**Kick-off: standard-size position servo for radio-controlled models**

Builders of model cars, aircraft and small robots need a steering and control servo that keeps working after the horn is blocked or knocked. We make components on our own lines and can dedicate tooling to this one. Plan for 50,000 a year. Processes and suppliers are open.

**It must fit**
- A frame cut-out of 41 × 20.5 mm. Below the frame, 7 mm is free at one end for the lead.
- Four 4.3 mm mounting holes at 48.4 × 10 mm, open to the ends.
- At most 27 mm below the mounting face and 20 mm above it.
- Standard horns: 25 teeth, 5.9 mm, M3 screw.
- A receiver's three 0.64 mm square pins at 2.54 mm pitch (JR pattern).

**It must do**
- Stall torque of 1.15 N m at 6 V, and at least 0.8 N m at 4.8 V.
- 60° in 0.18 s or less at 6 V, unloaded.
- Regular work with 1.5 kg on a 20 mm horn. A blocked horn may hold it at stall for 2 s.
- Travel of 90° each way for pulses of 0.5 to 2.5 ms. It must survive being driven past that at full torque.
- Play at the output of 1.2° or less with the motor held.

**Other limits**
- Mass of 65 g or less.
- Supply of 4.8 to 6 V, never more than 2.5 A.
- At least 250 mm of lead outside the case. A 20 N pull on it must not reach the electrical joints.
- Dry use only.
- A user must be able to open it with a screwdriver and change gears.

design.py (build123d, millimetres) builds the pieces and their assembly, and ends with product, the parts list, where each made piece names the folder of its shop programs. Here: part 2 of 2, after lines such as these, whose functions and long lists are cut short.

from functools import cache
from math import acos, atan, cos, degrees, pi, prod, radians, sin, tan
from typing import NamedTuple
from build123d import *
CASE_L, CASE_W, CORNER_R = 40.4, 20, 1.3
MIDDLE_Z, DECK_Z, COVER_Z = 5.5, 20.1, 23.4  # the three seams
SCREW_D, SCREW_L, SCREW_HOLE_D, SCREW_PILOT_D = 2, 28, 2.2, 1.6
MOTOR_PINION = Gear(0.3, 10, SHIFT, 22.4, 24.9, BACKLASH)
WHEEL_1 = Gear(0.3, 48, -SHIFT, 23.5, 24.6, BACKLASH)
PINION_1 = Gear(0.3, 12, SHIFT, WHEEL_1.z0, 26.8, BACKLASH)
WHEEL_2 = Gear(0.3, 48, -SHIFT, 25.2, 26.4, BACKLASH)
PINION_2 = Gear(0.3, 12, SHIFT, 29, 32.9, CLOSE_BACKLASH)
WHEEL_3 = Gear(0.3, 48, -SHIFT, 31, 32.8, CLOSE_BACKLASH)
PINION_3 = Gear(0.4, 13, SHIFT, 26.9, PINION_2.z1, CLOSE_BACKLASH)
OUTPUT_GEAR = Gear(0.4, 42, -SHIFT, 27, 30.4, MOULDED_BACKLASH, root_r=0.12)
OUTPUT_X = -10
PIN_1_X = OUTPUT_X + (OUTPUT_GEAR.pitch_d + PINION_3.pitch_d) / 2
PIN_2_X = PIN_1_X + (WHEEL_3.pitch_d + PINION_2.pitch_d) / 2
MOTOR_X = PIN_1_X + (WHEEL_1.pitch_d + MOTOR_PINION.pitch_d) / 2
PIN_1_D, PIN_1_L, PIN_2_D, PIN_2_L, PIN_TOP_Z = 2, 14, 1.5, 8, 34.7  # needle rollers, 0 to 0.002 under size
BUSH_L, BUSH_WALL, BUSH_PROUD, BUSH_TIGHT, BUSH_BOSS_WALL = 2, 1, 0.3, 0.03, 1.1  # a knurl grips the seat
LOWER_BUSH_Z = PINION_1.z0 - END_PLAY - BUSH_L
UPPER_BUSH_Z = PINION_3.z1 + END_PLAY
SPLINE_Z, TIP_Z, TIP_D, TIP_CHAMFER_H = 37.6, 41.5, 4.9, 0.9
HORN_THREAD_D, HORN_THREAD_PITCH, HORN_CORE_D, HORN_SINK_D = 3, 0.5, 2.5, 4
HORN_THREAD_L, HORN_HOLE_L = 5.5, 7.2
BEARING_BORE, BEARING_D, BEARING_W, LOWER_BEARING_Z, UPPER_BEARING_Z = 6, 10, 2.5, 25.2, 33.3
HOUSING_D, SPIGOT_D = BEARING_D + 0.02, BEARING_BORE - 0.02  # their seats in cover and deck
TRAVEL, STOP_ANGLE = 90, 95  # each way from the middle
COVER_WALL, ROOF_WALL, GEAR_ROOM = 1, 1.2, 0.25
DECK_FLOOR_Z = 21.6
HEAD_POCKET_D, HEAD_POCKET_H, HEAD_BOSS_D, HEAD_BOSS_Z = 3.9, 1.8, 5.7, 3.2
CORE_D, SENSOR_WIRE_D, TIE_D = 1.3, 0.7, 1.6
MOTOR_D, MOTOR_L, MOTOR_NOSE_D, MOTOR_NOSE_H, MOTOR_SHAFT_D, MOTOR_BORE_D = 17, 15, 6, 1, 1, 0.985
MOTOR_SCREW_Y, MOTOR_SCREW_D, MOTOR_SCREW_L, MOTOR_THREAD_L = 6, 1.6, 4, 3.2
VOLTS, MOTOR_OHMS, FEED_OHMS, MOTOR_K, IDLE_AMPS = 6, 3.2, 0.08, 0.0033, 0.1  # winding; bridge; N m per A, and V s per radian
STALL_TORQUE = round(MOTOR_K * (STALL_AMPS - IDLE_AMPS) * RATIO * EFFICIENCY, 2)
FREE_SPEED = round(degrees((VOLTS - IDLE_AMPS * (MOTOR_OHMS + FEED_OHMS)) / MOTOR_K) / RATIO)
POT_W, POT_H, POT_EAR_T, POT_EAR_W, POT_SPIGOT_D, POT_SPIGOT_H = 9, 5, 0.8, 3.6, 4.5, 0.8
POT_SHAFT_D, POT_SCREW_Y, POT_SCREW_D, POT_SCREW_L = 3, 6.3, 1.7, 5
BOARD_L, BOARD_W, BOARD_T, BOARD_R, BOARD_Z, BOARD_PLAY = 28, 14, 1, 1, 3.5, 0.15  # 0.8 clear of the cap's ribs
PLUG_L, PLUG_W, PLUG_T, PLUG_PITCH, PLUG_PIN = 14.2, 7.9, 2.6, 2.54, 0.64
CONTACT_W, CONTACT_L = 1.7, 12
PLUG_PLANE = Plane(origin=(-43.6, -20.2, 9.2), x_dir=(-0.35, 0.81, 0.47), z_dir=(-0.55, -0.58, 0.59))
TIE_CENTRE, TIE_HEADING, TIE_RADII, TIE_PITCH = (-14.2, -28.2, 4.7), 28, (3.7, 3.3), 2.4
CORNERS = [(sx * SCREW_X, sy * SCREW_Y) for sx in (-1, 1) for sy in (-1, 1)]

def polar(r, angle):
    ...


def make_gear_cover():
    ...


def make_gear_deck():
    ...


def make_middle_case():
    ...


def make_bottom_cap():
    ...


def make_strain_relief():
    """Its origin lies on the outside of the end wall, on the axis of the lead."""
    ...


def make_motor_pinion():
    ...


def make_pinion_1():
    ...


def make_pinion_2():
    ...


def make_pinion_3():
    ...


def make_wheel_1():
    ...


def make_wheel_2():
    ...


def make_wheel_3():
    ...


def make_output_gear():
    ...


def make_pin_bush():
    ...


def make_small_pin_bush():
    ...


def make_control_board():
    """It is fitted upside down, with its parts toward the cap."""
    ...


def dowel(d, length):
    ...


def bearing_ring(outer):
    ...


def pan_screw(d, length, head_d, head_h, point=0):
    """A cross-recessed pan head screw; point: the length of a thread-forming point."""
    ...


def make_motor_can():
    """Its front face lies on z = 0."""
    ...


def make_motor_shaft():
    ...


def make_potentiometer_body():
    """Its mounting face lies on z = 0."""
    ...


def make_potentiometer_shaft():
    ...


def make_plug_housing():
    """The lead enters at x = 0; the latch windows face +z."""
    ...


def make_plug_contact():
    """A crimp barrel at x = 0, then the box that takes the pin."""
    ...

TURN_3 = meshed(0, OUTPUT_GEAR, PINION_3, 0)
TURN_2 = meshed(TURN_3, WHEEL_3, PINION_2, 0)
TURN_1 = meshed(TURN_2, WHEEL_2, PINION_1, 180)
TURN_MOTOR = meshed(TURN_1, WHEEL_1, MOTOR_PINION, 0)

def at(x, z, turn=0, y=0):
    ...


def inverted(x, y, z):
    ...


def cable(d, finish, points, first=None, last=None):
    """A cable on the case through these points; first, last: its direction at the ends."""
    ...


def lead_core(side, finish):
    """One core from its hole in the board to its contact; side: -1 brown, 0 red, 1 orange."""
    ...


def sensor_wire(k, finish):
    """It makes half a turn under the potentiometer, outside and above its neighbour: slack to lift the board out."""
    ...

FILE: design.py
def twist_tie():
    """Two turns of coated wire round the folded lead."""
    frame = Plane(origin=TIE_CENTRE, x_dir=(*polar(1, TIE_HEADING), 0), z_dir=(0, 0, 1))
    turns = [(TIE_PITCH * (a / 360 - 1.2), -TIE_RADII[0] * cos(radians(a)), -TIE_RADII[1] * sin(radians(a))) for a in range(-30, 631, 30)]
    tail = (turns[-1][0] + 2 * TIE_PITCH * 0.6, -TIE_RADII[0], TIE_RADII[1])
    return cable(TIE_D, "black rubber", [frame.from_local_coords(p) for p in (*turns, tail)])


if __name__ == "__main__":
    bush, contact = make_pin_bush(), make_plug_contact()
    inner_ring, outer_ring = bearing_ring(False), bearing_ring(True)
    case_screw = pan_screw(SCREW_D, SCREW_L, 3.8, 1.66, 1.6)
    pot_screw = pan_screw(POT_SCREW_D, POT_SCREW_L, 3.2, 1.41, 1.36)
    motor_screw = pan_screw(MOTOR_SCREW_D, MOTOR_SCREW_L, 3.2, 1.3)
    assembly = Compound(children=[
        Location() * make_gear_cover(),  # Gear cover-1
        Location() * make_gear_deck(),  # Gear deck-1
        Location() * make_middle_case(),  # Middle case-1
        Location() * make_bottom_cap(),  # Bottom cap-1
        at(-CASE_L / 2, MIDDLE_Z) * make_strain_relief(),  # Strain relief-1
        at(OUTPUT_X, OUTPUT_GEAR.z0) * make_output_gear(),  # Output gear-1
        at(OUTPUT_X, UPPER_BEARING_Z) * inner_ring,  # Upper bearing inner ring-1
        at(OUTPUT_X, UPPER_BEARING_Z) * outer_ring,  # Upper bearing outer ring-1
        at(OUTPUT_X, LOWER_BEARING_Z) * inner_ring,  # Lower bearing inner ring-1
        at(OUTPUT_X, LOWER_BEARING_Z) * outer_ring,  # Lower bearing outer ring-1
        at(PIN_1_X, PINION_3.z0, TURN_3) * make_pinion_3(),  # Third pinion-1
        at(PIN_1_X, WHEEL_3.z0, TURN_3) * make_wheel_3(),  # Third wheel-1
        at(PIN_2_X, PINION_2.z0, TURN_2) * make_pinion_2(),  # Second pinion-1
        at(PIN_2_X, WHEEL_2.z0, TURN_2) * make_wheel_2(),  # Second wheel-1
        at(PIN_1_X, PINION_1.z0, TURN_1) * make_pinion_1(),  # First pinion-1
        at(PIN_1_X, WHEEL_1.z0, TURN_1) * make_wheel_1(),  # First wheel-1
        at(MOTOR_X, MOTOR_PINION.z0, TURN_MOTOR) * make_motor_pinion(),  # Motor pinion-1
        at(PIN_1_X, PIN_TOP_Z - PIN_1_L) * dowel(PIN_1_D, PIN_1_L),  # Long gear pin-1
        at(PIN_2_X, PIN_TOP_Z - PIN_2_L) * dowel(PIN_2_D, PIN_2_L),  # Short gear pin-1
        at(PIN_1_X, LOWER_BUSH_Z) * bush,  # Pin bush-1
        at(PIN_1_X, UPPER_BUSH_Z) * bush,  # Pin bush-2
        at(PIN_2_X, UPPER_BUSH_Z) * make_small_pin_bush(),  # Small pin bush-1
        at(MOTOR_X, DECK_Z) * make_motor_can(),  # Motor-1
        at(MOTOR_X, DECK_Z) * make_motor_shaft(),  # Motor shaft-1
        *[at(MOTOR_X, DECK_FLOOR_Z, y=side * MOTOR_SCREW_Y) * motor_screw for side in (-1, 1)],  # Motor screw, thread lock
        at(OUTPUT_X, DECK_Z) * make_potentiometer_body(),  # Potentiometer-1
        at(OUTPUT_X, DECK_Z) * make_potentiometer_shaft(),  # Potentiometer shaft-1
        *[inverted(OUTPUT_X, side * POT_SCREW_Y, DECK_Z - POT_EAR_T) * pot_screw for side in (-1, 1)],  # Potentiometer screw
        inverted(0, 0, BOARD_Z + BOARD_T) * make_control_board(),  # Control board-1
        *[inverted(x, y, HEAD_POCKET_H) * case_screw for x, y in CORNERS],  # Case screw
        PLUG_PLANE.location * make_plug_housing(),  # Plug housing-1
        *[PLUG_PLANE.location * Location((PLUG_L - 0.8 - CONTACT_L, k * PLUG_PITCH, 0)) * contact for k in (-1, 0, 1)],  # Plug contact
    ])

    PLASTIC = {"material": "PA6-GF30", "finish": "#2a2b2d plastic"}
    GEAR_STEEL = {"material": "case-hardening steel 16MnCr5", "finish": "steel"}
    BRASS = {"material": "brass C360", "finish": "brass"}
    MOTOR_RPM, MOTOR_STALL = (VOLTS - IDLE_AMPS * MOTOR_OHMS) / MOTOR_K * 30 / pi, 1000 * MOTOR_K * (VOLTS / MOTOR_OHMS - IDLE_AMPS)
    MOTOR = f"brushed DC can motor {MOTOR_D} x {MOTOR_L}, {VOLTS} V, {round(MOTOR_RPM, -2):.0f} rpm at {IDLE_AMPS} A, stall {MOTOR_STALL:.1f} mN m, {MOTOR_OHMS} ohm"
    POT = "servo potentiometer 9 mm, 5k linear, 220 deg, split tab shaft"
    PLUG = "servo plug, JR pattern, 3 sockets at 2.54 mm, 6 V 3 A"
    MR106 = {"bought": "ball bearing MR106, 6 x 10 x 2.5", "material": "bearing steel", "finish": "steel"}

    def pin_entry(d, length):
        return {"bought": f"needle roller {d} x {length}, grade G2", "material": "hardened bearing steel, 60 HRC", "finish": "ground steel", "grams": round(0.0062 * d * d * length, 2)}

    def spindle(name, x, z):
        return {"name": name, "type": "hinge", "on": "case", "moves": name, "at": [x, 0, z], "axis": [0, 0, 1]}

    def stage(follows, drive, pinion, wheel, between):
        return {"follows": follows, "drive": drive, "ratio": -wheel.teeth / pinion.teeth, "between": between}

    def seat(x, z):
        return {"at": [x, 0, z], "position": 0.04}

    ABOVE, BELOW = [0, 0, 1], [0, 0, -1]

    def put(way, travel, *copies):
        return {"put": list(copies), "from": way, "travel": travel}

    def group(name, first, *steps):
        return {"group": name, "steps": [{"put": first}, *steps]}

    def copies(name, count):
        return [f"{name}-{k + 1}" for k in range(count)]

    product = {
        "name": "RC hobby servo, standard size, metal gears",
        "yearly": 50000,
        "pieces": {
            "Gear cover": {"folder": "gear_cover", **PLASTIC},
            "Gear deck": {"folder": "gear_deck", **PLASTIC},
            "Middle case": {"folder": "middle_case", "material": "aluminium 6063-T6", "finish": "#e2601c anodised aluminium", "inside": "aluminium"},
            "Bottom cap": {"folder": "bottom_cap", **PLASTIC},
            "Strain relief": {"folder": "strain_relief", "material": "TPU", "finish": "black rubber"},
            "Output gear": {"folder": "output_gear", "material": "stainless steel 420", "finish": "stainless steel",
                            "threads": [{"male": False, "d": HORN_THREAD_D, "pitch": HORN_THREAD_PITCH, "from": [0, 0, TIP_Z - OUTPUT_GEAR.z0], "to": [0, 0, TIP_Z - OUTPUT_GEAR.z0 - HORN_THREAD_L]}]},
            "Third pinion": {"folder": "pinion_3", **GEAR_STEEL},
            "Third wheel": {"folder": "wheel_3", **GEAR_STEEL},
            "Second pinion": {"folder": "pinion_2", **GEAR_STEEL},
            "Second wheel": {"folder": "wheel_2", **BRASS},
            "First pinion": {"folder": "pinion_1", **GEAR_STEEL},
            "First wheel": {"folder": "wheel_1", "material": "free-cutting steel 11SMnPb30", "finish": "steel"},
            "Motor pinion": {"folder": "motor_pinion", **BRASS},
            "Pin bush": {"folder": "pin_bush", **BRASS},
            "Small pin bush": {"folder": "small_pin_bush", **BRASS},
            "Control board": {"folder": "control_board", "material": "FR4", "finish": "green"},
            "Long gear pin": pin_entry(PIN_1_D, PIN_1_L),
            "Short gear pin": pin_entry(PIN_2_D, PIN_2_L),
            "Upper bearing inner ring": {**MR106, "grams": 0.2},
            "Upper bearing outer ring": {**MR106, "grams": 0.4},
            "Lower bearing inner ring": {**MR106, "grams": 0.2},
            "Lower bearing outer ring": {**MR106, "grams": 0.4},
            "Motor": {"bought": MOTOR, "material": "steel", "finish": "zinc steel", "grams": 16,
                      "threads": [{"male": False, "d": MOTOR_SCREW_D, "pitch": 0.35, "from": [0, side * MOTOR_SCREW_Y, 0], "to": [0, side * MOTOR_SCREW_Y, -MOTOR_THREAD_L]} for side in (-1, 1)]},
            "Motor shaft": {"bought": MOTOR, "material": "steel", "finish": "steel", "grams": 0.15},
            "Motor screw, thread lock": {"bought": f"ISO7045 M{MOTOR_SCREW_D}x{MOTOR_SCREW_L}"},
            "Potentiometer": {"bought": POT, "material": "PBT", "finish": "black plastic", "grams": 1.2},
            "Potentiometer shaft": {"bought": POT, "material": "acetal (POM)", "finish": "black plastic", "grams": 0.15},
            "Potentiometer screw": {"bought": f"TAPPING {POT_SCREW_D}x{POT_SCREW_L}"},
            "Case screw": {"bought": f"TAPPING {SCREW_D}x{SCREW_L}"},
            "Plug housing": {"bought": PLUG, "material": "PA6", "finish": "black plastic", "grams": 0.25},
            "Plug contact": {"bought": PLUG, "material": "phosphor bronze", "finish": "gold", "grams": 0.08},
        },
        "bodies": {
            "case": ["Middle case-1"],
            "output": ["Output gear-1", "Upper bearing inner ring-1", "Lower bearing outer ring-1", "Potentiometer shaft-1"],
            "gear 3": ["Third pinion-1", "Third wheel-1"],
            "gear 2": ["Second pinion-1", "Second wheel-1"],
            "gear 1": ["First pinion-1", "First wheel-1"],
            "rotor": ["Motor shaft-1", "Motor pinion-1"],
        },
        "joins": [
            ["Third pinion-1", "Third wheel-1", "press"], ["Second pinion-1", "Second wheel-1", "press"], ["First pinion-1", "First wheel-1", "press"],
            ["Motor pinion-1", "Motor shaft-1", "press"], ["Lower bearing outer ring-1", "Output gear-1", "press"],
            ["Pin bush-1", "Gear deck-1", "press"], ["Pin bush-2", "Gear cover-1", "press"], ["Small pin bush-1", "Gear cover-1", "press"],
            ["Control board-1", "Motor-1", "solder"],
        ],
        "joints": [
            # The range is the controller's; the output gear's peg meets the cover's lugs 5 degrees further on.
            {**spindle("output", OUTPUT_X, UPPER_BEARING_Z), "range": [-TRAVEL, TRAVEL]},
            spindle("gear 3", PIN_1_X, PINION_3.z0), spindle("gear 2", PIN_2_X, PINION_2.z0),
            spindle("gear 1", PIN_1_X, PINION_1.z0), spindle("rotor", MOTOR_X, DECK_Z),
        ],
        "couples": [
            stage("gear 3", "output", PINION_3, OUTPUT_GEAR, ["Third pinion-1", "Output gear-1"]),
            stage("gear 2", "gear 3", PINION_2, WHEEL_3, ["Second pinion-1", "Third wheel-1"]),
            stage("gear 1", "gear 2", PINION_1, WHEEL_2, ["First pinion-1", "Second wheel-1"]),
            stage("rotor", "gear 1", MOTOR_PINION, WHEEL_1, ["Motor pinion-1", "First wheel-1"]),
        ],
        # 248:1 at 81% gives 1.15 N m at stall and 0.15 s per 60 deg at 6 V, and 0.9 N m and 0.19 s at 4.8 V. It works under a third of stall.
        "drives": [{"joint": "output", "by": ["Motor-1", "Motor shaft-1"], "rated": 0.3, "peak": STALL_TORQUE, "speed": FREE_SPEED, "brake": False}],
        "tools": [{"on": "Output gear-1", "at": [OUTPUT_X, 0, TIP_Z], "payload_kg": 1.5}],
        # Supply: 4.8 to 6 V from the receiver, 1.83 A at stall, by the red (plus) and brown (ground) cores, 0.33 mm2 each.
        # Logic: 3.3 V, 10 mA, from the board's regulator. The orange core brings the pulse to the controller's timer input.
        # Motor: its two tags are soldered straight to the board's bridge of four MOSFETs, in which no state of the two drive lines shorts the supply.
        # Both lines high short the winding: the motor is braked so between pulses, on target, and before it is reversed, after 20 us with both low.
        # Position loop and stall cut-off are the controller's firmware, which is left out
        # Potentiometer: 3.3 V, wiper to the controller's analogue input, and ground, by the three thin wires.
        # There is no holding brake and no stop button: cutting the supply takes the torque away.
        "cables": [
            lead_core(-1, "#8a5a44 plastic"), lead_core(0, "#d83a2c plastic"), lead_core(1, "#f0a020 plastic"),
            sensor_wire(-1, "red plastic"), sensor_wire(0, "white plastic"), sensor_wire(1, "black plastic"),
            twist_tie(),
        ],
        "order": [
            {"put": ["Gear deck-1"]},
            put(ABOVE, 10, "Pin bush-1"),
            put(BELOW, 15, "Potentiometer-1", "Potentiometer shaft-1"),
            put(BELOW, 12, *copies("Potentiometer screw", 2)),
            group("gear 1", ["First wheel-1"], put(ABOVE, 5, "First pinion-1")),
            put([0, -1, 0], 22, "@gear 1"),
            put(ABOVE, 16, "Long gear pin-1"),
            # The motor pinion is pressed on until the flat ram meets the end of the shaft.
            group("motor", ["Motor-1", "Motor shaft-1"], put(ABOVE, 5, "Motor pinion-1")),
            put(BELOW, 15, "@motor"),
            put(ABOVE, 16, *copies("Motor screw, thread lock", 2)),
            put(ABOVE, 10, "Short gear pin-1"),
            group("gear 2", ["Second wheel-1"], put(ABOVE, 5, "Second pinion-1")),
            put(ABOVE, 12, "@gear 2"),
            # The potentiometer is centred, and the output gear is keyed to it with its peg toward the cable end.
            group("output", ["Output gear-1"], put(BELOW, 4, "Lower bearing inner ring-1", "Lower bearing outer ring-1")),
            put(ABOVE, 10, "@output"),
            group("gear 3", ["Third wheel-1"], put(BELOW, 5, "Third pinion-1")),
            put(ABOVE, 16, "@gear 3"),
            put(ABOVE, 10, "Upper bearing inner ring-1", "Upper bearing outer ring-1"),
            # Teeth, pins and bearings are greased before the cover goes on.
            group("cover", ["Gear cover-1"], put(BELOW, 14, "Pin bush-2", "Small pin bush-1")),
            put(ABOVE, 20, "@cover"),
            put(BELOW, 20, "Middle case-1"),
            # The lead comes with its plug. It is threaded through the relief and bonded in its funnel with a drop of cyanoacrylate.
            # Lead and sensor wires are soldered in with the board beside the case; the motor's tags once it sits on its post.
            put(BELOW, 6, "Control board-1"),
            put(BELOW, 8, "Strain relief-1"),
            put(BELOW, 6, "Bottom cap-1"),
            put(BELOW, 32, *copies("Case screw", 4)),
            {"put": ["Plug housing-1", *copies("Plug contact", 3)], "from": list(PLUG_PLANE.x_dir), "travel": 10},
        ],
        "show": [{"move": {"output": 90}, "seconds": 1.2}, {"move": {"output": -90}, "seconds": 2}, {"move": {"output": 45}, "seconds": 1.6}, {"move": {"output": 0}, "seconds": 1.2}],
        "spec": {"grams": 57, "size": [None, None, TIP_Z], "volts": VOLTS, "mates": [["Output gear-1", "M3"]], "loads": [{"joint": "output", "newton_metres": STALL_TORQUE}]},
        # The seats of shaft, pins and motor set the gears' centres, within 0.04: no mesh binds, and each keeps an overlap of 1.15 or more.
        # They lie on one line, 20 long. The moulds' core pins are set to the first shots, and each lot is gauged.
        "tolerances": {
            "Gear deck": {"datums": [[0, 0, DECK_Z], [OUTPUT_X + SPIGOT_D / 2, 0, LOWER_BEARING_Z + BEARING_W / 2]],
                          "features": [seat(PIN_1_X, LOWER_BUSH_Z + BUSH_L / 2), seat(PIN_2_X, PINION_2.z0 - 1), seat(MOTOR_X, (DECK_Z + DECK_FLOOR_Z) / 2)]},
            "Gear cover": {"datums": [[0, CASE_W / 2 - COVER_WALL / 2, COVER_Z], [OUTPUT_X, 0, UPPER_BEARING_Z + BEARING_W / 2]],
                           "features": [seat(x, UPPER_BUSH_Z + BUSH_L / 2) for x in (PIN_1_X, PIN_2_X)]},
            "Motor pinion": {"features": [{"at": [0, 0, MOTOR_PINION.width / 2], "size": "H6"}]},
        },
    }
